Kick-off memo: push-together toy helicopter

Our construction-kit range has cars and cranes but nothing that flies. Buyers want a small helicopter that a child of seven or more builds from beam-and-pin pieces, plays with by hand, pulls apart and builds again. We plan 500,000 kits a year.

**Play**
- No tools or glue, and at most 80 pieces.
- It stands on a table by itself.
- Turning the main rotor by finger, either way and without end, must turn the tail rotor. A push of 0.1 N at a blade's tip should start it.
- Main rotor at least 110 mm across, tail rotor at least 35 mm.
- The blades pass the body and each other with at least 4 mm to spare.

**Size**
- Length up to 180 mm with the rotors in any position, height up to 75 mm, mass up to 50 g.

**Abuse, for a few seconds**
- 50 N down on the body beside the main rotor's shaft.
- 3 N down on the tail.
- 2 N sideways at a main blade's tip while the tail rotor is held.

**Life**
- Indoors. It may stand built on a shelf for a year and must still hold together.
- EN 71 and ASTM F963 apply, with the small-parts warning for children under three.

**Must fit the pieces that children already own**
- Hole pitch 8 mm; round holes 4.9 mm, with a counterbore 6.2 mm across and 0.8 mm deep in each face.
- Beams 7.4 mm wide, and 7.8 or 3.9 mm thick.
- Cross-shaped axles 4.8 mm over the tips, with arms 1.8 mm thick.
- Studs 4.8 mm across and 1.7 mm high.

**Shop**
We are a toy maker with our own toolroom, injection and blow moulding, extrusion, welding, printing and packing. Outside suppliers offer stampings, turned parts, springs, wire, rubber, small motors and cartons.

---

**What the brief comes down to**

1. **Load cases.**
   - The 2 N push at a blade's tip, 62 mm from the mast, gives 2 × 62 = 124 N·mm, which passes through the whole drive to the held tail rotor.
   - The 50 N lands 8 mm ahead of the mast. I put the legs 16 mm behind and 16 mm ahead of that point, and the rear feet 8 mm further back, so the front pair takes up to 50 × 24 / 40 = 30 N, or 15 N a leg.
   - The 3 N on the tail acts on a long lever and tries to pull the boom's pins out.

**A frame that stays on the 8 mm grid**

2. **Two side beams, not one spine.** A single 7.8 mm spine would save pieces. But the legs stand 20 mm out, and their axle would then bend over 17.9 mm from the straight part of the spine's hole: 15 × 17.9 × 2.4 / 17 mm⁴ = 38 MPa. With side beams 8 mm either side of the centre the lever is 9.9 mm and the stress 21 MPa. The beams also leave a central slot 8.2 mm wide for the floor beam, nose beam and mast.

3. **A closed ring over the mast.** Bearing block, gearbox tie, links, canopy frames and nose beam join the uprights to the front of the frame. This holds the mast's upper bearing in place over the gears. By levers to the upright, 32 mm behind, and the canopy's foot, 40 mm in front, the 50 N would split into about 28 N and 22 N. The tie axle in the uprights would then see 14 × 32 × 1.8 / 15 mm⁴ = 54 MPa in twist, above acetal's shear yield of about 0.58 × 65 = 38 MPa. So a pad under each canopy frame rests on the side beam 8 mm ahead of the load, and the upright takes only 50 × 8 / 40 = 10 N.

4. **Legs that can't swing.** The legs grip their axles, but these pass through round holes in the side beams. So the nose beam grips the front axle, and a cross block held by the long pin grips the rear one. The centre of mass lies about 8 mm behind the mast, over the rear legs, and on these alone the helicopter might rock back. So a cross block on each stop pin's free end sets the rear feet 8 mm further back. The pin's ridges keep it from swinging, and lips like the long pin's snap into it, as lips of 0.1 mm a side would barely hold it.

5. **Eight layers high.** Thumb wheel, side beams, floor beam, gear, upper bearing, bush, hub foot and blades take 8 mm each, 64 mm in all. The thumb wheel is a spare gear under the floor, a second way to turn the rotor.

**Turning the tail from the mast, 80 mm away**

6. **Shaft and bevel gears.** A row of 12 mm spur gears would need about eight over 80 mm, and still a right-angle mesh at the end. A twisted belt on 6 mm radius pulleys would need 124 / 6 = 21 N of pull, which drags the mast sideways, and rubber ages. One shaft with a right-angle mesh at each end needs four gears. All have 12 teeth of module 1, so the tail turns once per turn of the main rotor.

7. **The layers set the mesh.** Each double gear's hub is 7.8 mm long. On the mast it fills the 8.2 mm between floor beam and bearing block. On the tail shaft the hubs are flush with the ends, which stop against the two bearing blocks. Each shaft has 0.4 mm of end play, with no shims for a child to lose.

8. **Running fit.** Shafts of 4.8 mm turn in 4.9 mm holes.

**Joints that hold, yet come apart**

9. **Cross holes grip two arms, not four.** With all four tips 0.04 mm tight, an ABS wall must stretch: 0.04 / 4.8 × 2,200 MPa = 18 MPa, above the 12 to 15 MPa that ABS bears for good. So two lands grip opposite tips, the other arms are clear, and the wall springs oval. Slits soften the stiffer pieces.

10. **Split pins with ridges and ramped lips.** The ridges are 0.04 mm tight in the bore and take up the play. The lips stand 0.3 mm a side over the bore and spring into the far counterbore with 0.15 mm to spare. A square catch would hold harder, but the kit must pull apart.

**Materials**

11. - ABS for beams, links, blocks, bushes, hub and blades: stiff and easily coloured.
    - Acetal for pins, axles and double gears: springy and slippery.
    - PA6 for the bearing pins, the shaft bearing and the tail's single gear, which runs against acetal.
    - Clear polycarbonate for the lamp.

12. **Mass.** Thick beams have pockets 3.2 mm deep in each face between their holes, and canopy frames and links are 3.9 mm thick.

**Making 37 million pieces a year**

13. The kit has 74 pieces in 31 shapes. At 500,000 kits all are injection moulded in multi-cavity tools.

- Beams, frames and links: pulled along their holes, with draft from a middle parting on all but the canopy frames.
- Blocks and hub: slides core the crossing holes, so each hole is open along a straight pull.
- Pins: parted lengthwise. Friction, long and lamp pins are fed on a flat of the collar, which keeps the gate mark off the seat's wall.
- Axles: parted lengthwise through two arms and gated on an end. Mast and tail shaft have working ends, so their gate sits in a pocket hidden inside a gear.
- Gears: parted across the axis. Tail rotor: a parting that steps along each pitched blade.
- Lamp: polished cavity, dried material.

**Bought parts:** none.

**The child's order of building**

1. Pin floor beam, boom and fairing together; add the lower bearing pin and the shaft bearing.
2. Add one side beam, the second bearing pin, tie axles, short links and nose beam; close with the other side beam. Add the middle cross block and leg axles.
3. Slide in the tail shaft from behind and press on its gears. Only then fit the tail block, which closes that path.
4. Fit tail axle, gear, half bush and rotor, then two half bushes on the other side and the lamp.
5. Lay in the mast's gear, lower the mast through it and add the thumb wheel.
6. Fit the upper bearing block, bush, gearbox tie, links and canopy frames.
7. Fit spacers, legs, stop pins, rear feet and skid rails.
8. Press on hub, hub axle and blades.

**Check against the brief**

| Target | Verdict |
|---|---|
| No tools or glue, 80 pieces | Met: 74 |
| Stands by itself | Met by estimate: the feet are 47.8 mm wide overall and their round ends touch the table 40 mm apart, and the pieces' moments about the mast put the centre of mass 370 g·mm / 44 g = 8.4 mm behind it, which is 16 − 8.4 = 7.6 mm ahead of the rear feet |
| Tail turns with main rotor, both ways | Met: 1:1 |
| Starts at 0.1 N | To be tested |
| Rotors 110 and 35 mm | Met: 124 and 41 mm |
| Blades clear by 4 mm | Met: with the rotor right against the tail gear, its blades would pass the shaft's rear gear at about 3.4 mm. A half bush between them, on a 4-unit axle, sets the rotor 4 mm further out and makes that 3.4 + 4 = 7.4 mm. Elsewhere 8.2 mm main blades to body, 10 mm tail blades to body, over 8 mm between rotors |
| Length 180 mm | Met: 163 mm with a blade forward, 152 mm from nose to tail rotor |
| Height 75 mm | Met: 64 mm |
| Mass 50 g | To be weighed; estimate 44 g |
| 50 N on the body | To be tested; by estimate it holds. Leg axles see up to 21 MPa, and the tie axle over the pads 20 × 6 × 2.4 / 17 mm⁴ = 17 MPa. With 10 N on the upright, not 28 N, the tie axle there sees 5 × 32 × 1.8 / 15 mm⁴ = 19 MPa in twist, half its yield, the gearbox links about 23 × 10 / 28 = 8 MPa and the short links behind them about 28 × 10 / 28 = 10 MPa at their thinnest |
| 3 N on the tail | To be tested; the long pin sees 3 × 52.3 / 11.7 = 13 N, above the estimated 10 N of its ridges in the boom, so its lips, at about 20 N, must help |
| 2 N at a blade, tail held | To be tested; the weak point is the nylon gear's teeth, at about 43 MPa, barely under the 45 MPa or so at which PA6 yields once it has taken up moisture from the room. If they give, that gear must be acetal. Two half bushes hold the tail axle with 10 to 12 N against about 6 N of thrust |
| A year on the shelf | To be tested; some grip will be lost, and what creep leaves on the tail axle and under the front shaft gear must still exceed the 6 N of thrust on each |
| Fits existing pieces | Met on pitch, 8 mm, and nominal sizes: holes 4.9 mm, counterbores 6.2 × 0.8 mm, beams 7.4 mm wide and 7.8 or 3.9 mm thick, axles 4.8 mm with 1.8 mm arms, stud 4.8 × 1.7 mm; hole mouths open to 5.0 mm for draft |
| EN 71, ASTM F963 | To be tested; the bag isn't drawn yet, and must carry the small-parts warning for children under three |

**Trade-offs I accept, and points still open**

- The fits need moulds that hold axles, pins and holes to about 0.01 mm. At a general 0.1 mm some joints would be loose and some shafts could bind. Cores are cut for a light grip and ground to size on first shots, as grinding a core only tightens its hole.
- Cross holes in blocks, hub and blades grip by 0.03 mm, for a quarter less stress and grip. At 0.04 mm their local standing stress would, by estimate, be a little above what ABS bears for good.
- The frame should take the 50 N and the 3 N, briefly, but would creep under less than half the first, or nearly all of the second, if it lasted.
- The tail block hangs on one axle and can roll about half a degree, which costs the rear mesh some of its tooth overlap.
- Nothing backs the front shaft gear but friction: about 6 N of thrust against an estimated 10 N of grip. A year's creep could use up the difference, so this stays open: a 7.8 mm bush in the 8.2 mm between gear and bearing pin would back it, but isn't in the model yet. On the tail axle one half bush would hold the same thrust with only 5 to 6 N, and the tail rotor might creep outward; so two sit side by side and hold 10 to 12 N.
- The fairing's rear pin may see 3 × 32 / 8 = 12 N, above the estimated 10 N of its ridges; its lip must then help.
- The thumb wheel clears the table by only 0.2 mm when the mast sits at the bottom of its end play. The moulding tolerances from foot to floor beam have yet to be added up; if they exceed this, the wheel's hub and the mast must end higher.

**Next steps**

1. Test the rear feet, the tail axle with its bushes and the canopy pads on the first kits.
2. Hold the release until all three have passed, and with them every line of the table that is still to be tested or weighed.

design.py (build123d, millimetres) builds the pieces and their assembly, and ends with product, the parts list, where each made piece names the folder of its shop programs. Its other words: bodies: what moves as one, the first standing still; joins: how the copies of a body hold; joints: a tree, each at 0 in the pose drawn; couples: gears, screws, belts and cables; order: each copy with the way it comes from, and how far; show: about six seconds of the product at work; yearly: how many are made in a year; spec: the ratings, loads, sizes and flows of such a product.

FILE: design.py
"""Toy helicopter of perforated beams, split pins and cross axles. Two bevel pairs link its rotors 1:1."""
import math

from build123d import *


# Standard faces of the beam-and-pin system: pitch, pin hole, cross axle, split pin, stud
U = 8
PLAY = 0.2
THICK = U - PLAY
THIN = THICK / 2
WIDTH = 7.4
BORE, SEAT, SEAT_DEPTH = 4.9, 6.2, 0.8
AXLE, ARM, ARM_FILLET, AXLE_END, AXLE_LEAD = 4.8, 1.8, 0.4, 0.5, 0.2
PIN, PIN_BORE, COLLAR, LIP = 4.8, 3.2, 5.8, 5.5
STUD, STUD_HEIGHT = 4.8, 1.7
DRAFT = 1
GATE_POCKET, GATE_SINK = 2.4, 0.6  # keeps a shaft's gate vestige under the tip of its arm
GATE_FLAT = SEAT / 2 - GATE_SINK  # from a pin's axis to the flat on its collar

# Friction fits, on diameter. The system's moulds hold axles, pins and their holes to 0.01
GRIP = 0.04  # of an axle in a cross hole, and of a pin's ridges in a bore
LIGHT_GRIP = 0.03  # of an axle in a block, the hub or a blade, whose walls are stiffer
LAND, SNUG = 0.6, 0.02  # a cross hole bears on the tips of two arms, and is snug on their flanks
RELIEF, RELIEF_FILLET = 2, 0.4  # its other slot clears the axle, so that the wall can spring oval
MOUTH, MOUTH_DRAFT = 1, 3  # a hole is straight where it grips, and opens out at each end
SLIT, WINDOW = 1, 4.4
RIDGE_START, RIDGE_END, RIDGE_LEAD = 1.95, 6.6, 0.2  # along a pin, from its collar's middle
RIDGES_INSIDE, RIDGES_OUTSIDE = 3.1, 3.9  # across its slit
LIP_BACK, LIP_LAND, LIP_LEAD = 0.35, 0.05, 0.35  # a lip stands clear of its seat's floor when the collar is home
PIN_SLIT, PIN_SLIT_LENGTH = 1.4, 6.25
LONG_BORE_ROOT = 2.8

# Beams: hole centres in units
RIM, RING, POCKET_DEPTH, POCKET_FILLET = 1.1, 7.2, 3.2, 0.3
SLANT = math.cos(math.radians(45))
SIDE_UPRIGHT = [(-3, 4), (-3, 3), (-3, 2), (-3 + SLANT, 2 - SLANT)]
SIDE_RUN = [(-1 - SLANT, SLANT), *((x, 0) for x in range(-1, 6))]
NOSE_HOLES = [(0, 0), (1, 0), (2, 0), (3, 0), (3, 1)]
CANOPY_HOLES = [(0, 2), (0, 1), *((x, 0) for x in range(5))]
FLOOR_HOLES, BOOM_HOLES = 5, 7
CANOPY_RIB = 3.5

# Bushes and connectors
FLANGE, NECK = 1, 7.2
WAIST = 6.7
WAIST_SLIT = THICK - 2 * (FLANGE + PLAY)
PIN_CROSS, PIN_CROSS_ARM = 3.6, 1.4
SOCKET_FLOOR, HUB_SOCKET = 0.5, 8.3
LAMP_HEIGHT, LAMP_RECESS = 3.2, 0.4
LAMP_GRIP = 0.05  # light, as polycarbonate cracks under steady stress

# Gears: 90 degree mesh; each double bevel's middle, and the single bevel's back, is one unit from the apex
MODULE, TEETH = 1, 12
PRESSURE_ANGLE, BACKLASH = 20, 0.2
PITCH_RADIUS, TOOTH = MODULE * TEETH / 2, 360 / TEETH
GEAR_RADIUS, GEAR_WIDTH = 6.5, 7
GEAR_TOE = U - GEAR_WIDTH / 2
GEAR_SLIT = 7.4  # across the slits that let a double bevel's hub spring
BEVEL_BACK, BEVEL_BACK_RADIUS = 1, 5.5  # the disc behind the single bevel's teeth
BEVEL_PHASE = TOOTH / 4  # teeth to cross bore

# Rotors
ROTOR_RADIUS, BLADE_WIDTH, BLADE_THICK, BLADE_TIP, BLADE_EDGE = 62, 11, 1.8, 4.5, 0.7
BLADE_ROOT, BLADE_SHOULDER, BLADE_HOLE = 6.7, 23, 3.2
SPINE_END, SPINE_WIDTH, SPINE_ROOT, SPINE_TIP = 29, 5.5, 3.6, 2.2
TAIL_RADIUS = 20.5
TAIL_BLADE = [(2, -1.8), (7, -2.8), (TAIL_RADIUS, -2.6), (TAIL_RADIUS, 2.4), (8, 3.2), (2, 1.8)]
TAIL_CORNER, TAIL_HUB = 1.2, 6.8
TAIL_ROOT_THICK, TAIL_TIP_THICK, TAIL_PITCH = 2.4, 1, 18

# Fairing, about its axle socket
SHELL_OUTLINE = [(-THIN, THIN), (-THIN, -11), (29.5, -6), (34.5, 0.5), (32.5, THIN)]
SHELL_CORNER = 1
SHELL, SHELL_KNEE, SHELL_LEAN, SHELL_BEND = 1.3, -5, 30, 3  # its section
SOCKET_DROP, SOCKET_EDGE, BOSS_EDGE = 5.5, 1.5, 3
BOSS_HOLES = (2 * U, 3 * U)

# Places in units: x from the mast, z from the side beams' bottom row
KEEL = U + THICK / 2
UPRIGHT_X, TAIL_X, CANOPY_X, NOSE_X = -3, -10, 2, 6
LEG_X, SKID_Y = (-1, 3), 2.5
DRIVE_Z, TOP_Z, HUB_Z = 3, 4, 6
INNER, OUTER, SPACER = ((y + THIN / 2) / U for y in (THIN + PLAY, U, U + THIN + PLAY))
KNOB_Z = -(THIN + PLAY + GEAR_WIDTH / 2) / U  # the gear under the floor is a thumb wheel
SHORT_AXLE, TIE_AXLE, TAIL_AXLE, LONG_AXLE = 2, 3, 4, 6
MAST, TAIL_SHAFT = 7, 9  # lengths
SIDES = (-1, 1)
ROTOR_ANGLE, SKID_ROLL = 60, 35
SHAFT_ANGLE, TAIL_ANGLE = TOOTH / 2 - ROTOR_ANGLE, ROTOR_ANGLE + BEVEL_PHASE + 4 * TOOTH  # each tooth meets a gap
X, Y, Z = Vector(1, 0, 0), Vector(0, 1, 0), Vector(0, 0, 1)


def cross(arm, across):
    """Section of a cross with round tips."""
    with BuildSketch() as section:
        Rectangle(2 * across, arm)
        Rectangle(arm, 2 * across)
        fillet(section.vertices().sort_by_distance((0, 0, 0))[:4], ARM_FILLET)
        Circle(across / 2, mode=Mode.INTERSECT)
    return section.sketch


def cross_bore(grip=GRIP):
    """Section of a cross hole. Two lands grip the arms along x; those along y are clear."""
    with BuildSketch() as lands:
        Rectangle(U, LAND)
        Circle((AXLE - grip) / 2, mode=Mode.SUBTRACT)
    with BuildSketch() as section:
        Rectangle(U, ARM + SNUG)
        Rectangle(RELIEF, U)
        Circle(BORE / 2, mode=Mode.INTERSECT)
        fillet(section.vertices().filter_by(lambda v: abs(v.Y) > ARM), RELIEF_FILLET)
        fillet(section.vertices().sort_by_distance((0, 0, 0))[:4], ARM_FILLET)
        add(lands.sketch, mode=Mode.SUBTRACT)
    return section.sketch


def socket(mouth, depth, grip=GRIP):
    """The room of a cross socket along x, which grips along y over its whole depth."""
    with BuildPart() as room:
        with BuildSketch(Plane.YZ.offset(mouth)):
            add(cross_bore(grip))
        extrude(amount=depth)
    return room.part


def cross_hole(length=THICK, grip=GRIP):
    """The room of a cross hole along x, through a layer."""
    return socket(-length / 2, length, grip)


def upright_cross_hole(thick=THICK):
    """The room of a cross hole along z, which grips along y. In a full layer its mouths are drafted."""
    with BuildPart() as room:
        with BuildSketch():
            add(cross_bore(), rotation=90)
        extrude(amount=min(thick / 2, THIN - MOUTH))
        if thick == THICK:
            extrude(room.faces().sort_by(Axis.Z)[-1], MOUTH, taper=-MOUTH_DRAFT)
        mirror(about=Plane.XY)
    return room.part


def pin_hole(thick=THICK, length=0):
    """The room of a pin hole or slot along z, with a seat for collar or lip in each face."""
    straight = thick / 2 - SEAT_DEPTH - MOUTH
    land, mouth, seat = (BORE, 0, straight, 0), (BORE, straight, MOUTH, -MOUTH_DRAFT), (SEAT, thick / 2, -SEAT_DEPTH, MOUTH_DRAFT)
    with BuildPart() as room:
        for across, start, depth, taper in (land, mouth, seat):
            with BuildSketch(Plane.XY.offset(start)):
                SlotCenterToCenter(length, across) if length else Circle(across / 2)
            extrude(amount=depth, taper=taper)
        mirror(about=Plane.XY)
    return room.part


def waisted():
    """The pocket between two neighbouring holes."""
    with BuildSketch() as pocket:
        Rectangle(U, WIDTH - 2 * RIM)
        with GridLocations(U, 0, 2, 1):
            Circle(RING / 2, mode=Mode.SUBTRACT)
        fillet(pocket.vertices(), POCKET_FILLET)
    return pocket.sketch


def between(a, b):
    """Midway between two holes, heading from a to b."""
    return Location(((a[0] + b[0]) * U / 2, (a[1] + b[1]) * U / 2, 0), math.degrees(math.atan2(b[1] - a[1], b[0] - a[0])))


def outline(corners):
    """A beam's outline through the holes at its ends and bends."""
    with BuildSketch() as plan:
        for a, b in zip(corners, corners[1:]):
            with Locations(between(a, b)):
                SlotCenterToCenter(math.dist(a, b) * U, WIDTH)
    return plan.sketch


def sunk(section, depth, thick):
    """The room of a drafted pocket in each face."""
    with BuildPart() as room:
        with BuildSketch(Plane.XY.offset(-thick / 2)):
            add(section)
        extrude(amount=depth, taper=DRAFT)
        mirror(about=Plane.XY)
    return room.part


def beam(plan, rows, crosses=(), thick=THICK, draft=DRAFT, blank=()):
    """A beam with rows of holes. Thick beams have pockets between them; a slit and a window let each cross hole spring."""
    pairs = [pair for row in rows for pair in zip(row, row[1:])]
    sprung = {a: between(a, b) for pair in pairs for a, b in (pair, pair[::-1]) if a in crosses}
    with BuildSketch() as window:
        add(waisted())
        Rectangle(U / 2, SLIT, align=(Align.MAX, Align.CENTER))
    with BuildPart() as body:
        extrude(plan, thick / 2, taper=draft)
        mirror(about=Plane.XY)
        with Locations([(x * U, y * U) for row in rows for x, y in row if (x, y) not in (*crosses, *blank)]):
            add(pin_hole(thick), mode=Mode.SUBTRACT)
        if thick == THICK:
            with Locations([between(a, b) for a, b in pairs if a not in crosses and b not in crosses]):
                add(sunk(waisted(), POCKET_DEPTH, thick), mode=Mode.SUBTRACT)
        if crosses:
            with Locations(*sprung.values()):
                with Locations((-U / 2, 0)):
                    add(upright_cross_hole(thick), mode=Mode.SUBTRACT)
                add(sunk(window.sketch, thick / 2, thick), mode=Mode.SUBTRACT)
    return body.part


def straight_beam(holes, **sizes):
    row = [(x, 0) for x in range(holes)]
    return beam(outline([row[0], row[-1]]), [row], **sizes)


def make_side_beam():
    top, knee, heel, toe = SIDE_UPRIGHT[0], SIDE_UPRIGHT[-2], SIDE_RUN[1], SIDE_RUN[-1]
    ends = SIDE_UPRIGHT[-1], SIDE_RUN[0]
    with BuildPart() as side:
        add(beam(outline([top, knee, heel, toe]), [SIDE_UPRIGHT, SIDE_RUN], (top, toe), blank=ends))
        with Locations(between(*ends)):
            add(pin_hole(length=math.dist(*ends) * U), mode=Mode.SUBTRACT)
    return side.part


def make_floor_beam():
    return straight_beam(FLOOR_HOLES)


def make_tail_boom():
    return straight_beam(BOOM_HOLES)


def make_nose_beam():
    # An L; its rear holes lie between the side beams
    return beam(outline([NOSE_HOLES[0], *NOSE_HOLES[-2:]]), [NOSE_HOLES], NOSE_HOLES[:1])


def make_gearbox_link():
    return straight_beam(4, crosses=[(0, 0), (3, 0)], thick=THIN)


def make_short_link():
    return straight_beam(2, crosses=[(0, 0), (1, 0)], thick=THIN)


def make_canopy_frame():
    corners = CANOPY_HOLES[0], (0, 0), CANOPY_HOLES[-1]
    long, high = corners[2][0] * U + WIDTH / 2, corners[0][1] * U + WIDTH / 2
    with BuildSketch() as plan:
        Ellipse(long, high)
        Ellipse(long - CANOPY_RIB, high - CANOPY_RIB, mode=Mode.SUBTRACT)
        Rectangle(2 * long, 2 * high, align=Align.MIN, mode=Mode.INTERSECT)
        add(outline(corners))
        Rectangle(WIDTH, U - WIDTH / 2, align=(Align.CENTER, Align.MAX))  # a pad that rests on the side beam
    return beam(plan.sketch, [CANOPY_HOLES], corners, THIN, draft=0)  # its walls, 2 deep in each mould half, draw without draft


def axle(units):
    """A cross axle along x, with a lead-in on the tips and flanks at each end."""
    length = units * U - PLAY
    with BuildPart() as arms:
        with BuildSketch(Plane.YZ):
            add(cross(ARM, 2 * AXLE))
        extrude(amount=length / 2, both=True)
        chamfer(arms.edges().filter_by(Plane.YZ), AXLE_LEAD)
    with BuildPart() as rod:
        Cylinder(AXLE / 2, length, rotation=(0, 90, 45))
        fillet(rod.edges().filter_by(GeomType.CIRCLE), AXLE_END)
        add(arms.part, mode=Mode.INTERSECT)
    return rod.part


def make_short_axle():
    return axle(SHORT_AXLE)


def make_tie_axle():
    return axle(TIE_AXLE)


def make_tail_axle():
    return axle(TAIL_AXLE)


def make_long_axle():
    return axle(LONG_AXLE)


def shaft_gate(units):
    """The floor of a shaft's gate pocket: inside the gear at one end, on an arm that the gear leaves clear."""
    return (1 - units) * U / 2, AXLE / 2 - GATE_SINK, 0


def drive_shaft(units):
    """An axle whose ends bear on other pieces, so that its gate is sunk in an arm."""
    with BuildPart() as rod:
        add(axle(units))
        with BuildSketch():
            with Locations(shaft_gate(units)):
                RectangleRounded(GATE_POCKET, ARM, ARM_FILLET, align=(Align.CENTER, Align.MIN))
        extrude(amount=ARM, both=True, mode=Mode.SUBTRACT)
    return rod.part


def make_mast():
    return drive_shaft(MAST)


def make_tail_shaft():
    return drive_shaft(TAIL_SHAFT)


def slit(length, width=SLIT, through=True):
    """The room of a slit along x: right through along z, or in the underside only."""
    with BuildPart() as room:
        with BuildSketch():
            SlotOverall(length, width)
        extrude(amount=-U, both=through)
    return room.part


def spool(length=THICK):
    """A waist between two flanges, along x."""
    with BuildPart() as body:
        Cylinder(WAIST / 2, length, rotation=(0, 90, 0))
        with GridLocations(length - FLANGE, 0, 2, 1):
            Cylinder(WIDTH / 2, FLANGE, rotation=(0, 90, 0))
    return body.part


def bush(length):
    with BuildPart() as body:
        add(spool(length))
        add(cross_hole(length), mode=Mode.SUBTRACT)
    return body.part


def make_bush():
    with BuildPart() as body:
        add(bush(THICK))
        add(slit(WAIST_SLIT), mode=Mode.SUBTRACT)
    return body.part


def make_half_bush():
    return bush(THIN)


def ridges():
    """Four friction ridges along x, two on each half of a split pin, for the layer that begins at x = 0."""
    with BuildPart() as four:
        add(bore(RIDGE_START, RIDGE_END, BORE + GRIP))
        chamfer(four.edges().filter_by(GeomType.CIRCLE), RIDGE_LEAD)
        Box(2 * U, RIDGES_OUTSIDE, U, mode=Mode.INTERSECT)
        Box(2 * U, RIDGES_INSIDE, U, mode=Mode.SUBTRACT)
    return four.part


def pin_end(layers=1, ridged=1, lip=LIP, slit_length=PIN_SLIT_LENGTH):
    """A solid split pin along x from the joint between two layers. Each lip is as round as the shank, set off to one side, so that it closes into the bore."""
    tip, rise = layers * U - PLAY / 2, (lip - PIN) / 2
    crest = tip - LIP_LEAD - LIP_LAND
    with BuildPart() as end:
        with BuildSketch():
            with Locations((0, rise)):
                Polygon((crest - 2 * LIP_BACK, 0), (tip, 0), (tip, PIN / 2 - rise - PLAY / 4), (crest + LIP_LAND, PIN / 2),
                        (crest, PIN / 2), (crest - 2 * LIP_BACK, PIN / 2 - 2 * LIP_BACK), align=None)
        revolve(axis=Axis((0, rise, 0), X))
        mirror(about=Plane.XZ)
        add(bore(0, tip, PIN))
        add(bore(0, SEAT_DEPTH + PLAY / 2, COLLAR))
        with Locations([(k * U, 0) for k in range(ridged)]):
            add(ridges())
        with Locations((tip, 0)):
            add(slit(2 * slit_length, PIN_SLIT), mode=Mode.SUBTRACT)
        if layers > 1:  # a slot lets the first layer's ridges spring
            with Locations((U / 2, 0)):
                add(slit(U - 2 * (SEAT_DEPTH + PLAY), PIN_SLIT), mode=Mode.SUBTRACT)
    return end.part


def bore(start, end, diameter=PIN_BORE):
    """The room of a round hole along x."""
    with BuildPart() as room:
        with BuildSketch(Plane.YZ.offset(start)):
            Circle(diameter / 2)
        extrude(amount=end - start)
    return room.part


def long_bore(start):
    """The drafted bore of a two-layer pin, from its collar at this x to its tip."""
    with BuildPart() as room:
        with Locations(Location((start, 0, 0), (0, 90, 0))):
            Cone(LONG_BORE_ROOT / 2, PIN_BORE / 2, 2 * U + SOCKET_FLOOR + PLAY, align=(Align.CENTER, Align.CENTER, Align.MIN))
    return room.part


def collar_flat():
    """The room of a flat on a pin's collar, where the gate's vestige stays clear of the seat."""
    with BuildPart() as room:
        with BuildSketch(Plane.XY.offset(GATE_FLAT)):
            Rectangle(GATE_POCKET, U)
        extrude(amount=U)
    return room.part


def make_pin():
    with BuildPart() as pin:
        with PolarLocations(0, 2):
            add(pin_end())
        add(bore(-U, U), mode=Mode.SUBTRACT)
        add(collar_flat(), mode=Mode.SUBTRACT)
    return pin.part


def make_long_pin():
    # Runs from the boom through the floor beam, and snaps into the cross block under it
    with BuildPart() as pin:
        add(pin_end(layers=2, ridged=2))
        add(pin_end(), rotation=(0, 0, 180))
        add(bore(-U, 0), mode=Mode.SUBTRACT)
        add(long_bore(0), mode=Mode.SUBTRACT)
        add(collar_flat(), mode=Mode.SUBTRACT)
    return pin.part


def make_lamp_pin():
    # A pin with a stud for the lamp
    with BuildPart() as body:
        add(pin_end())
        add(bore(-STUD_HEIGHT, 0, STUD))
        add(bore(-U, U), mode=Mode.SUBTRACT)
        add(collar_flat(), mode=Mode.SUBTRACT)
    return body.part


def make_stop_pin():
    """A bush for the skid rail, with a long pin behind it. The ridges hold it in the leg and keep the rear foot from swinging; the lips snap into that foot."""
    with BuildPart() as body:
        add(spool())
        add(bore(THIN, U / 2, COLLAR))
        with Locations((U / 2, 0)):
            add(pin_end(layers=2, ridged=2))
        add(socket(-THIN, THICK - SOCKET_FLOOR), mode=Mode.SUBTRACT)
        add(slit(WAIST_SLIT, through=False), mode=Mode.SUBTRACT)  # underneath
        add(long_bore(THIN - SOCKET_FLOOR), mode=Mode.SUBTRACT)
    return body.part


def make_lamp():
    """A round cap with a ringed face, which grips a stud."""
    tight, depth = (STUD - LAMP_GRIP) / 2, STUD_HEIGHT + PLAY / 2
    with BuildPart() as cap:
        with BuildSketch():
            Circle(THICK / 2)
        extrude(amount=LAMP_HEIGHT, taper=DRAFT)
        fillet(cap.edges().sort_by(Axis.Z)[-1], POCKET_FILLET)
        with BuildSketch(Plane.XZ):  # the stud's seat and its lead-in
            Polygon((0, 0), ((STUD + PLAY) / 2, 0), (tight, PLAY), (tight, depth), (0, depth), align=None)
        revolve(axis=Axis.Z, mode=Mode.SUBTRACT)
        with Locations((0, 0, LAMP_HEIGHT)):
            Cylinder(STUD / 2, 2 * LAMP_RECESS, mode=Mode.SUBTRACT)
    return cap.part


def eye(end, turns):
    """An eye along z with a shoulder and the given end on one side or both."""
    with BuildPart() as body:
        with BuildSketch():
            Circle(WIDTH / 2)
        extrude(amount=THIN, taper=DRAFT)
        mirror(about=Plane.XY)
        for turn in turns:
            add(bore(0, U / 2, NECK), rotation=(0, 0, turn))
            add(end, rotation=(0, 0, turn))
        add(pin_hole(), mode=Mode.SUBTRACT)
    return body.part


def eye_pin():
    """A split pin with a cross-shaped core, for an eye."""
    with BuildPart() as end:
        with Locations((U / 2, 0)):
            add(pin_end())
        with BuildSketch(Plane.YZ.offset(U / 2)):
            add(cross(PIN_CROSS_ARM, PIN_CROSS))
        extrude(amount=U, mode=Mode.SUBTRACT)
    return end.part


def make_bearing_pin():
    return eye(eye_pin(), (0, 180))


def make_shaft_bearing():
    return eye(eye_pin(), (0,))


def make_gearbox_tie():
    return eye(axle(TIE_AXLE), (0, 180))


def block(holes):
    """A flanged cross hole along y, and round holes along z at one unit apart."""
    with BuildPart() as body:
        with BuildSketch():
            with Locations((holes * U, 0)):
                Circle(THIN)
            with Locations((-U, 0)):
                Rectangle((holes + 1) * U, THICK, align=(Align.MIN, Align.CENTER))
        extrude(amount=THIN, taper=DRAFT)
        mirror(about=Plane.XY)
        with BuildSketch(Plane.XZ):
            Rectangle(2 * U, 2 * U, align=(Align.MAX, Align.CENTER))
            Circle(THIN, mode=Mode.SUBTRACT)
        extrude(amount=U, both=True, mode=Mode.SUBTRACT)
        with BuildSketch(Plane.XZ):
            Rectangle(THICK + 2 * PLAY, 2 * U)
            Circle(WAIST / 2, mode=Mode.SUBTRACT)
            Rectangle(U, WAIST, align=(Align.MIN, Align.CENTER), mode=Mode.SUBTRACT)
        extrude(amount=THIN - FLANGE, both=True, mode=Mode.SUBTRACT)
        add(slit(WINDOW), rotation=(0, 0, 90), mode=Mode.SUBTRACT)
        add(cross_hole(grip=LIGHT_GRIP), rotation=(0, 0, 90), mode=Mode.SUBTRACT)
        with Locations([(k * U, 0) for k in range(1, holes + 1)]):
            add(pin_hole(), mode=Mode.SUBTRACT)
    return body.part


def make_cross_block():
    return block(1)


def make_bearing_block():
    return block(2)

def make_rotor_hub():
    """A T: the head along x for the hub axle, the slit foot along -y for the mast."""
    with BuildPart() as hub:
        add(spool())
        with Locations((0, -U)):
            add(spool(), rotation=(0, 0, 90))
        with BuildSketch(Plane.YZ):
            Rectangle(U / 2, WAIST, align=(Align.MAX, Align.CENTER))
        extrude(amount=THIN, both=True)
        with BuildSketch(Plane.YZ.offset(THIN), Plane.YZ.offset(FLANGE - THIN)):
            Rectangle(U / 2, WIDTH, align=(Align.MAX, Align.CENTER))
        extrude(amount=-FLANGE)
        with Locations((0, -U / 2)):
            Box(THICK, FLANGE + PLAY / 2, WIDTH, align=(Align.CENTER, Align.MAX, Align.CENTER))
        add(cross_hole(grip=LIGHT_GRIP), mode=Mode.SUBTRACT)
        add(socket(-U - THIN, HUB_SOCKET, LIGHT_GRIP), rotation=(0, 0, 90), mode=Mode.SUBTRACT)
        with Locations((0, -U)):
            add(slit(WAIST_SLIT), rotation=(0, 0, 90), mode=Mode.SUBTRACT)
    return hub.part

def make_main_blade():
    """Along x from the mast: axle socket, eye, spine and paddle."""
    with BuildPart() as blade:
        with BuildSketch() as paddle:
            Polygon((2 * U, -NECK / 2), (BLADE_SHOULDER, -BLADE_WIDTH / 2), (ROTOR_RADIUS, -BLADE_WIDTH / 2),
                    (ROTOR_RADIUS, BLADE_WIDTH / 2), (BLADE_SHOULDER, BLADE_WIDTH / 2), (2 * U, NECK / 2), align=None)
            fillet(paddle.vertices().filter_by(lambda v: v.X > 2 * U), BLADE_TIP)
        extrude(amount=BLADE_THICK / 2, both=True)
        fillet(blade.edges().filter_by(Plane.XY).filter_by(lambda e: e.center().X > 2 * U + PLAY), BLADE_EDGE)
        with BuildSketch(Plane.XZ):
            Polygon((2 * U, -SPINE_ROOT / 2), (SPINE_END, -SPINE_TIP / 2), (SPINE_END, SPINE_TIP / 2), (2 * U, SPINE_ROOT / 2), align=None)
        extrude(amount=SPINE_WIDTH / 2, both=True)
        with BuildSketch():
            with Locations((2 * U, 0)):
                Circle(WIDTH / 2)
        extrude(amount=THIN, taper=DRAFT)
        mirror(about=Plane.XY)
        add(bore(U - THIN, 1.5 * U, BLADE_ROOT))
        add(bore(1.5 * U, 2 * U, NECK))
        add(socket(U - THIN, U / 2 + THIN, LIGHT_GRIP), mode=Mode.SUBTRACT)
        with Locations((U - THIN, 0)):  # the socket is slit underneath
            add(slit(2 * (THICK - PLAY), through=False), mode=Mode.SUBTRACT)
        with Locations((2 * U, 0)):
            add(pin_hole(), mode=Mode.SUBTRACT)
        with Locations((3 * U, 0)):
            Cylinder(BLADE_HOLE / 2, THICK, mode=Mode.SUBTRACT)
    return blade.part


def tail_blade():
    """The pitched middle face of one tail blade."""
    with BuildSketch() as plan:
        Polygon(*TAIL_BLADE, align=None)
        fillet(plan.vertices().filter_by(lambda v: v.X > TAIL_HUB / 2), TAIL_CORNER)
    return plan.face().moved(Rot(TAIL_PITCH, 0, 0))


def make_tail_rotor():
    """Its top face, which carries the gate, looks away from the gear."""
    with BuildPart() as blade:
        with BuildSketch(Plane.XZ.rotated((TAIL_PITCH, 0, 0))):
            Polygon((0, -TAIL_ROOT_THICK / 2), (TAIL_RADIUS, -TAIL_TIP_THICK / 2), (TAIL_RADIUS, TAIL_TIP_THICK / 2), (0, TAIL_ROOT_THICK / 2), align=None)
        extrude(amount=U, both=True)
        extrude(tail_blade(), U, Z, both=True, mode=Mode.INTERSECT)
    with BuildPart() as rotor:
        with BuildSketch():
            Circle(TAIL_HUB / 2)
        extrude(amount=THIN, taper=DRAFT)
        mirror(about=Plane.XY)
        with PolarLocations(0, 3):
            add(blade.part)
        add(upright_cross_hole(), mode=Mode.SUBTRACT)
    return rotor.part


def teeth(height):
    """Section of a mitre gear's spherical involute teeth at this height over the apex."""
    pitch = math.radians(45)
    base = math.asin(math.sin(pitch) * math.cos(math.radians(PRESSURE_ANGLE)))
    tip, root = (pitch + math.atan(k * MODULE * math.sin(pitch) / PITCH_RADIUS) for k in (1, -1.25))

    def involute(cone):
        return math.acos(math.cos(cone) / math.cos(base)) / math.sin(base) - math.acos(min(math.tan(base) / math.tan(cone), 1))

    def flank(cone, side, tooth):
        half = math.pi / 2 / TEETH - BACKLASH / 4 / PITCH_RADIUS + involute(pitch) - involute(max(cone, base))
        return Vector(height * math.tan(cone), 0).rotate(Axis.Z, side * math.degrees(half) + tooth * TOOTH)

    with BuildSketch() as section:
        with BuildLine():
            for k in range(TEETH):
                for side in (-1, 1):
                    Line(flank(root, side, k), flank(base, side, k))
                    ThreePointArc([flank(cone, side, k) for cone in (base, (base + tip) / 2, tip)])
                Line(flank(tip, -1, k), flank(tip, 1, k))
                Line(flank(root, 1, k), flank(root, -1, k + 1))
        make_face()
    return section.sketch


def bevel():
    """Teeth that taper from z = 2 up to the toe, and run straight below; the apex is one unit above z = 0."""
    with BuildPart() as gear:
        for height in (PITCH_RADIUS, GEAR_TOE):
            with BuildSketch(Plane.XY.offset(U - height)):
                add(teeth(height))
        loft(ruled=True)
        extrude(teeth(PITCH_RADIUS), U - PITCH_RADIUS, Z)
        Cylinder(GEAR_RADIUS, 2 * U, rotation=(0, 0, TOOTH / 2), mode=Mode.INTERSECT)
    return gear.part


def make_double_bevel_gear():
    """Its hub fills a layer: flush with an axle's end, or against a bearing, it stands in mesh."""
    with BuildPart() as gear:
        add(bevel())
        mirror(about=Plane.XY)
        Cylinder(NECK / 2, THICK, rotation=(0, 0, TOOTH / 2))
        add(upright_cross_hole(), mode=Mode.SUBTRACT)
        add(slit(GEAR_SLIT), mode=Mode.SUBTRACT)
    return gear.part


def make_bevel_gear():
    with BuildPart() as gear:
        add(bevel())
        with BuildSketch():
            Circle(BEVEL_BACK_RADIUS)
        extrude(amount=BEVEL_BACK)
        with BuildSketch():
            Circle(NECK / 2)
        extrude(amount=THIN)
        with Locations(Location((0, 0, THIN / 2), -BEVEL_PHASE)):
            add(upright_cross_hole(THIN), mode=Mode.SUBTRACT)
    return gear.part


def behind_shell(depth):
    """All that lies behind a face at this depth in the fairing's shell: upright above, leaning in below."""
    reach = 8 * U
    back = depth - THIN
    with BuildPart() as room:
        with BuildSketch(Plane.YZ) as section:
            Polygon((reach, back), (SHELL_KNEE, back), (-reach, back + (reach + SHELL_KNEE) * math.tan(math.radians(SHELL_LEAN))),
                    (-reach, -reach), (reach, -reach), align=None)
            fillet(section.vertices().sort_by_distance((0, 0, 0))[0], SHELL_BEND)
        extrude(amount=reach, both=True)
    return room.part


def fairing_socket():
    """The room of the fairing's cross hole, which a slit and a window under it let spring."""
    with BuildPart() as room:
        add(cross_hole(), rotation=(90, 0, 0))
        with BuildSketch(Plane.YZ):
            Rectangle(THIN, SLIT, align=(Align.MAX, Align.CENTER))
            with Locations((-THIN, 0)):
                SlotOverall(WINDOW, SLIT, rotation=90)
        extrude(amount=THIN, both=True)
    return room.part


def make_fairing():
    """A bent shell with an axle socket along x and a boss with two pin holes along y."""
    floor = SHELL - PLAY - THIN
    with BuildPart() as panel:
        with BuildSketch() as plan:
            Polygon(*SHELL_OUTLINE, align=None)
            fillet(plan.vertices().sort_by_distance((0, U, 0))[1:], SHELL_CORNER)
        extrude(amount=U, both=True)
        add(behind_shell(SHELL), mode=Mode.INTERSECT)
        add(behind_shell(0), mode=Mode.SUBTRACT)
        with BuildSketch(Plane.XY.offset(floor)):
            with Locations((0, THIN)):
                Rectangle(THICK, THIN + SOCKET_DROP, align=(Align.CENTER, Align.MAX))
        extrude(amount=THIN - floor, taper=DRAFT)
        fillet(panel.edges().group_by(Axis.Z)[-1].filter_by(Axis.X), SOCKET_EDGE)
        with BuildSketch(Plane.XY.offset(floor)):
            with Locations((sum(BOSS_HOLES) / 2, THIN)):
                Rectangle(U + THICK, THICK - SEAT_DEPTH, align=(Align.CENTER, Align.MAX))
        extrude(amount=THIN - floor, taper=DRAFT)
        fillet(panel.edges(Select.LAST).group_by(Axis.Z)[-1].filter_by(Axis.Y), BOSS_EDGE)
        add(fairing_socket(), mode=Mode.SUBTRACT)
        with Locations([Location((x, THIN, 0), (90, 0, 0)) for x in BOSS_HOLES]):
            Cylinder(BORE / 2, 2 * (THICK - SEAT_DEPTH), mode=Mode.SUBTRACT)
            Cylinder(SEAT / 2, 2 * SEAT_DEPTH, mode=Mode.SUBTRACT)
    return panel.part


def point(x, y, z):
    """A place on the grid, in millimetres."""
    return [x * U, y * U, z * U + KEEL]


def at(x, y, z, along=X, up=Z):
    """Sets a piece on the grid with its own x along one way and its own z along another."""
    return Plane(point(x, y, z), along, up).location


if __name__ == "__main__":
    side_beam, canopy, link, short_link = make_side_beam(), make_canopy_frame(), make_gearbox_link(), make_short_link()
    cross_block, bearing_block, bearing_pin = make_cross_block(), make_bearing_block(), make_bearing_pin()
    short_pin, stop_pin, half_bush = make_pin(), make_stop_pin(), make_half_bush()
    tie_axle, long_axle, gear, blade = make_tie_axle(), make_long_axle(), make_double_bevel_gear(), make_main_blade()
    ties = [(UPRIGHT_X, TOP_Z), (UPRIGHT_X + 1, TOP_Z), (NOSE_X - 1, 0), (CANOPY_X, DRIVE_Z), (NOSE_X, 1)]
    rotor = Rot(0, 0, ROTOR_ANGLE)
    shaft = at(0, 0, DRIVE_Z) * Rot(SHAFT_ANGLE, 0, 0) * at(0, 0, DRIVE_Z).inverse()
    tail = at(TAIL_X, 0, DRIVE_Z) * Rot(0, TAIL_ANGLE, 0) * at(TAIL_X, 0, DRIVE_Z).inverse()
    skids = [at(0, s * SKID_Y, -1, -X) * Rot(s * SKID_ROLL, 0, 0) for s in SIDES]
    assembly = Compound(children=[
        *[at(0, s, 0, X, -Y) * side_beam for s in SIDES],  # Side beam
        at(UPRIGHT_X, 0, 1) * make_floor_beam(),  # Floor beam-1
        at(TAIL_X + 2, 0, 2) * make_tail_boom(),  # Tail boom-1
        at(TAIL_X + 1, 0, 1, X, -Y) * make_fairing(),  # Fairing-1
        at(LEG_X[1], 0, 0, X, -Y) * make_nose_beam(),  # Nose beam-1
        *[at(CANOPY_X, s * OUTER, 1, X, -Y) * canopy for s in SIDES],  # Canopy frame
        *[at(UPRIGHT_X + 1, s * OUTER, TOP_Z, X, -Y) * link for s in SIDES],  # Gearbox link
        *[at(UPRIGHT_X, s * THIN / 2 / U, TOP_Z, X, -Y) * short_link for s in SIDES],  # Short link
        *[at(1, s * INNER, TOP_Z, -Z, -Y) * short_link for s in SIDES],  # Short link
        at(1, 0, TOP_Z, Y) * make_gearbox_tie(),  # Gearbox tie-1
        at(CANOPY_X, 0, DRIVE_Z, -X) * bearing_block,  # Bearing block-1
        at(TAIL_X, 0, 1, Z, Y) * bearing_block,  # Bearing block-2
        at(1, 0, 0, Y) * bearing_pin,  # Bearing pin-1
        at(UPRIGHT_X, 0, DRIVE_Z, Y, X) * bearing_pin,  # Bearing pin-2
        at(TAIL_X + 2, 0, DRIVE_Z, -Z, X) * make_shaft_bearing(),  # Shaft bearing-1
        *[at(x, s * SKID_Y, 0, -Z, X) * cross_block for s in SIDES for x in LEG_X],  # Cross block
        at(LEG_X[0], 0, 0, -X) * cross_block,  # Cross block-5
        at(LEG_X[0] - 1, -SKID_Y, 0, -Z, X) * cross_block,  # Cross block-6
        at(LEG_X[0] - 1, SKID_Y, 0, -Z, X) * cross_block,  # Cross block-7
        *[at(x, 0, z, Z, Y) * short_pin for x, z in ((1, 0.5), (UPRIGHT_X, 1.5), (TAIL_X + 3, 1.5), (TAIL_X + 4, 1.5), (1, 3.5))],  # Pin
        at(UPRIGHT_X + 1, 0, 1.5, -Z, Y) * make_long_pin(),  # Long pin-1
        *[at(x, 0, z, Y) * tie_axle for x, z in ties],  # Tie axle
        at(TAIL_X + 0.5, 0, 1) * make_short_axle(),  # Short axle-1
        *[at(x, 0, 0, Y) * long_axle for x in LEG_X],  # Long axle
        *[skid * Pos((1 - LONG_AXLE) * U / 2 - SOCKET_FLOOR, 0) * long_axle for skid in skids],  # Long axle
        *[skid * stop_pin for skid in skids],  # Stop pin
        *[at(x, s * SPACER, 0, Y) * half_bush for s in SIDES for x in LEG_X],  # Half bush
        *[at(x, s * INNER, z, Y) * half_bush for s in SIDES for x, z in ties[3:]],  # Half bush
        *[at(UPRIGHT_X + 1, s * INNER, TOP_Z, Y) * half_bush for s in SIDES],  # Black half bush
        at(TAIL_X, -0.5, 2, Y) * make_lamp_pin(),  # Lamp pin-1
        at(TAIL_X, -0.5, 2, X, -Y) * make_lamp(),  # Lamp-1
        rotor * at(0, 0, KNOB_Z + (MAST - 1) / 2, Z, Y) * make_mast(),  # Mast-1
        *[rotor * at(0, 0, z) * gear for z in (KNOB_Z, DRIVE_Z - 1)],  # Double bevel gear
        rotor * at(0, 0, TOP_Z, Z, Y) * make_bush(),  # Bush-1
        rotor * at(0, 0, HUB_Z, X, -Y) * make_rotor_hub(),  # Rotor hub-1
        rotor * at(0, 0, HUB_Z) * tie_axle,  # Rotor axle-1
        *[rotor * at(0, 0, HUB_Z, s * X) * blade for s in SIDES],  # Main blade
        shaft * at(TAIL_X / 2, 0, DRIVE_Z) * make_tail_shaft(),  # Tail shaft-1
        *[shaft * at(x, 0, DRIVE_Z, Y, X) * gear for x in (-1, TAIL_X + 1)],  # Double bevel gear
        tail * at(TAIL_X, 0.5, DRIVE_Z, Y) * make_tail_axle(),  # Tail axle-1
        tail * at(TAIL_X, 1, DRIVE_Z, X, -Y) * Rot(0, 0, BEVEL_PHASE) * make_bevel_gear(),  # Bevel gear-1
        tail * at(TAIL_X, 2, DRIVE_Z, X, Y) * make_tail_rotor(),  # Tail rotor-1
        *[tail * at(TAIL_X, y, DRIVE_Z, Y) * half_bush for y in (-INNER, -INNER - 0.5, INNER + 0.5)],  # Half bush
    ])

WHITE, BLACK, LIME, LIGHT, DARK = (f"{c} plastic" for c in ("#f2efe8", "#16171a", "#9db817", "#a9abad", "#62666b"))
ABS, POM, PA, PC = "ABS", "acetal (POM)", "PA6", "PC"
PIECES = {
    "Side beam": (ABS, WHITE), "Floor beam": (ABS, WHITE), "Tail boom": (ABS, LIME), "Fairing": (ABS, LIME),
    "Nose beam": (ABS, BLACK), "Canopy frame": (ABS, BLACK), "Gearbox link": (ABS, BLACK), "Short link": (ABS, BLACK),
    "Gearbox tie": (ABS, DARK), "Bearing block": (ABS, LIME), "Cross block": (ABS, BLACK),
    "Bearing pin": (PA, LIME), "Shaft bearing": (PA, LIME), "Pin": (POM, BLACK), "Long pin": (POM, BLACK),
    "Stop pin": (POM, LIGHT), "Lamp pin": (POM, LIGHT), "Lamp": (PC, "#800c18 clear plastic"),
    "Short axle": (POM, "#b3261e plastic"), "Tie axle": (POM, LIGHT), "Rotor axle": (POM, "#3a3d42 plastic", "tie_axle"),
    "Tail axle": (POM, "#3a3d42 plastic"), "Long axle": (POM, BLACK), "Mast": (POM, LIGHT), "Tail shaft": (POM, LIGHT),
    "Bush": (ABS, LIGHT), "Half bush": (ABS, LIGHT), "Black half bush": (ABS, BLACK, "half_bush"),
    "Double bevel gear": (POM, BLACK), "Bevel gear": (PA, "#dfc48e plastic"),
    "Rotor hub": (ABS, DARK), "Main blade": (ABS, DARK), "Tail rotor": (ABS, BLACK),
}


def copies(name, *numbers):
    return [f"{name}-{n}" for n in numbers]


def put(way, *names, travel=3 * U):
    return {"put": list(names), "from": list(way), "travel": travel}


# The lips are ramped both ways, so that the kit pulls apart again; the ridges take up the play in the bore
SNAPS = {
    "Bearing pin-1": copies("Side beam", 1, 2), "Bearing pin-2": copies("Side beam", 1, 2), "Shaft bearing-1": ["Tail boom-1"],
    "Pin-1": ["Bearing pin-1", "Floor beam-1"], "Pin-2": ["Floor beam-1", "Tail boom-1"],
    "Pin-3": ["Fairing-1", "Tail boom-1"], "Pin-4": ["Fairing-1", "Tail boom-1"], "Pin-5": ["Bearing block-1", "Gearbox tie-1"],
    "Long pin-1": ["Cross block-5", "Tail boom-1"], "Lamp pin-1": ["Bearing block-2"],
    "Stop pin-1": ["Cross block-6"], "Stop pin-2": ["Cross block-7"],
}
# Each press is a friction grip that a hand slides on and off, with the cross carrying any torque
GRIPS = {
    "Tie axle-1": copies("Side beam", 1, 2) + copies("Short link", 1, 2),
    "Tie axle-2": copies("Short link", 1, 2) + copies("Black half bush", 1, 2) + copies("Gearbox link", 1, 2),
    "Tie axle-3": copies("Side beam", 1, 2),
    "Tie axle-4": ["Bearing block-1", *copies("Half bush", 5, 7), *copies("Canopy frame", 1, 2)],
    "Tie axle-5": copies("Half bush", 6, 8) + copies("Canopy frame", 1, 2),
    "Gearbox tie-1": copies("Short link", 3, 4) + copies("Gearbox link", 1, 2),
    "Short axle-1": ["Fairing-1", "Bearing block-2"], "Lamp pin-1": ["Lamp-1"],
    "Long axle-1": copies("Cross block", 1, 3, 5) + copies("Half bush", 1, 3),
    "Long axle-2": ["Nose beam-1", *copies("Cross block", 2, 4), *copies("Half bush", 2, 4)],
    "Stop pin-1": ["Cross block-1", "Long axle-3"], "Stop pin-2": ["Cross block-3", "Long axle-4"], "Long pin-1": ["Floor beam-1"],
    "Mast-1": [*copies("Double bevel gear", 1, 2), "Bush-1", "Rotor hub-1"],
    "Rotor axle-1": ["Rotor hub-1", *copies("Main blade", 1, 2)],
    "Tail shaft-1": copies("Double bevel gear", 3, 4),
    "Tail axle-1": ["Bevel gear-1", "Tail rotor-1", *copies("Half bush", 9, 10, 11)],
}
SPAN = X.rotate(Axis.Z, ROTOR_ANGLE)

product = {
    "name": "Beam-and-pin toy helicopter",
    "yearly": 500000,
    "pieces": {name: {"folder": folder[0] if folder else name.lower().replace(" ", "_"), "material": material, "finish": finish}
               for name, (material, finish, *folder) in PIECES.items()},
    "bodies": {
        "frame": ["Side beam-1"],
        "main rotor": ["Mast-1", *GRIPS["Mast-1"], "Rotor axle-1", *copies("Main blade", 1, 2)],
        "tail shaft": ["Tail shaft-1", *GRIPS["Tail shaft-1"]],
        "tail rotor": ["Tail axle-1", *GRIPS["Tail axle-1"]],
    },
    "joins": [[a, b, how] for how, table in (("snap", SNAPS), ("press", GRIPS)) for a, others in table.items() for b in others],
    "joints": [
        {"name": "rotor", "type": "hinge", "on": "frame", "moves": "main rotor", "at": point(0, 0, DRIVE_Z), "axis": list(Z)},
        {"name": "shaft", "type": "hinge", "on": "frame", "moves": "tail shaft", "at": point(UPRIGHT_X, 0, DRIVE_Z), "axis": list(X)},
        {"name": "tail", "type": "hinge", "on": "frame", "moves": "tail rotor", "at": point(TAIL_X, 0, DRIVE_Z), "axis": list(Y)},
    ],
    "couples": [
        {"follows": "shaft", "drive": "rotor", "ratio": -1, "between": copies("Double bevel gear", 3, 2)},
        {"follows": "tail", "drive": "shaft", "ratio": -1, "between": ["Bevel gear-1", "Double bevel gear-4"]},
    ],
    # The kit is sold loose; this is the buyer's order
    "order": [
        {"put": ["Floor beam-1"]},
        put(-Z, "Pin-1"), put(Z, "Pin-2", "Long pin-1"), put(-Z, "Bearing pin-1"), put(Z, "Tail boom-1"),
        put(-Z, "Pin-3", "Pin-4"), put(-Z, "Fairing-1"), put(Z, "Shaft bearing-1"),
        put(Y, "Side beam-2"), put(-Y, "Bearing pin-2", "Tie axle-1", "Tie axle-3"),
        put(-Y, "Short link-2", "Nose beam-1"), put(-Y, "Short link-1"), put(-Y, "Side beam-1"),
        put(-Z, "Cross block-5"), put(-Y, *copies("Long axle", 1, 2), travel=6 * U),
        put(-X, "Tail shaft-1", travel=10 * U), put(X, "Double bevel gear-3", travel=2 * U), put(-X, "Double bevel gear-4"),
        put(-X, "Short axle-1"), put(-X, "Bearing block-2"),
        put(Y, "Tail axle-1"), put(Y, "Bevel gear-1"), put(Y, "Half bush-11"), put(Y, "Tail rotor-1"),
        put(-Y, "Half bush-9"), put(-Y, "Half bush-10", "Lamp pin-1"), put(-Y, "Lamp-1"),
        put(X, "Double bevel gear-2", travel=2 * U), put(Z, "Mast-1", travel=7 * U), put(-Z, "Double bevel gear-1"),
        put(Z, "Bearing block-1"), put(Z, "Pin-5", "Bush-1"), put(Z, "Gearbox tie-1"),
        put(-Y, "Tie axle-2", "Tie axle-4", "Tie axle-5"),
        put(-Y, "Short link-3", "Black half bush-1", *copies("Half bush", 5, 6)), put(-Y, "Gearbox link-1", "Canopy frame-1"),
        put(Y, "Short link-4", "Black half bush-2", *copies("Half bush", 7, 8)), put(Y, "Gearbox link-2", "Canopy frame-2"),
        put(-Y, *copies("Half bush", 1, 2)), put(-Y, *copies("Cross block", 1, 2)),
        put(Y, *copies("Half bush", 3, 4)), put(Y, *copies("Cross block", 3, 4)),
        put(X, *copies("Stop pin", 1, 2), travel=2 * U), put(-X, *copies("Cross block", 6, 7)),
        put(X, *copies("Long axle", 3, 4), travel=5 * U),
        put(Z, "Rotor hub-1"), put(SPAN, "Rotor axle-1"), put(-SPAN, "Main blade-1"), put(SPAN, "Main blade-2"),
    ],
    "show": [{"move": {"rotor": 180}, "seconds": 1.5}, {"move": {"rotor": 1440}, "seconds": 4.5, "steady": True}],
    "spec": {
        "size": [150, None, 64],
        "work": [{"drive": "rotor", "by": "finger", "out": "tail", "travel": 360}],
        "loads": [{"on": "Gearbox tie-1", "newtons": 50, "way": list(-Z)},  # a child leans on the gearbox
                  {"on": "Bearing block-2", "newtons": 3, "way": list(-Z)}],  # a finger on the tail
    },
}
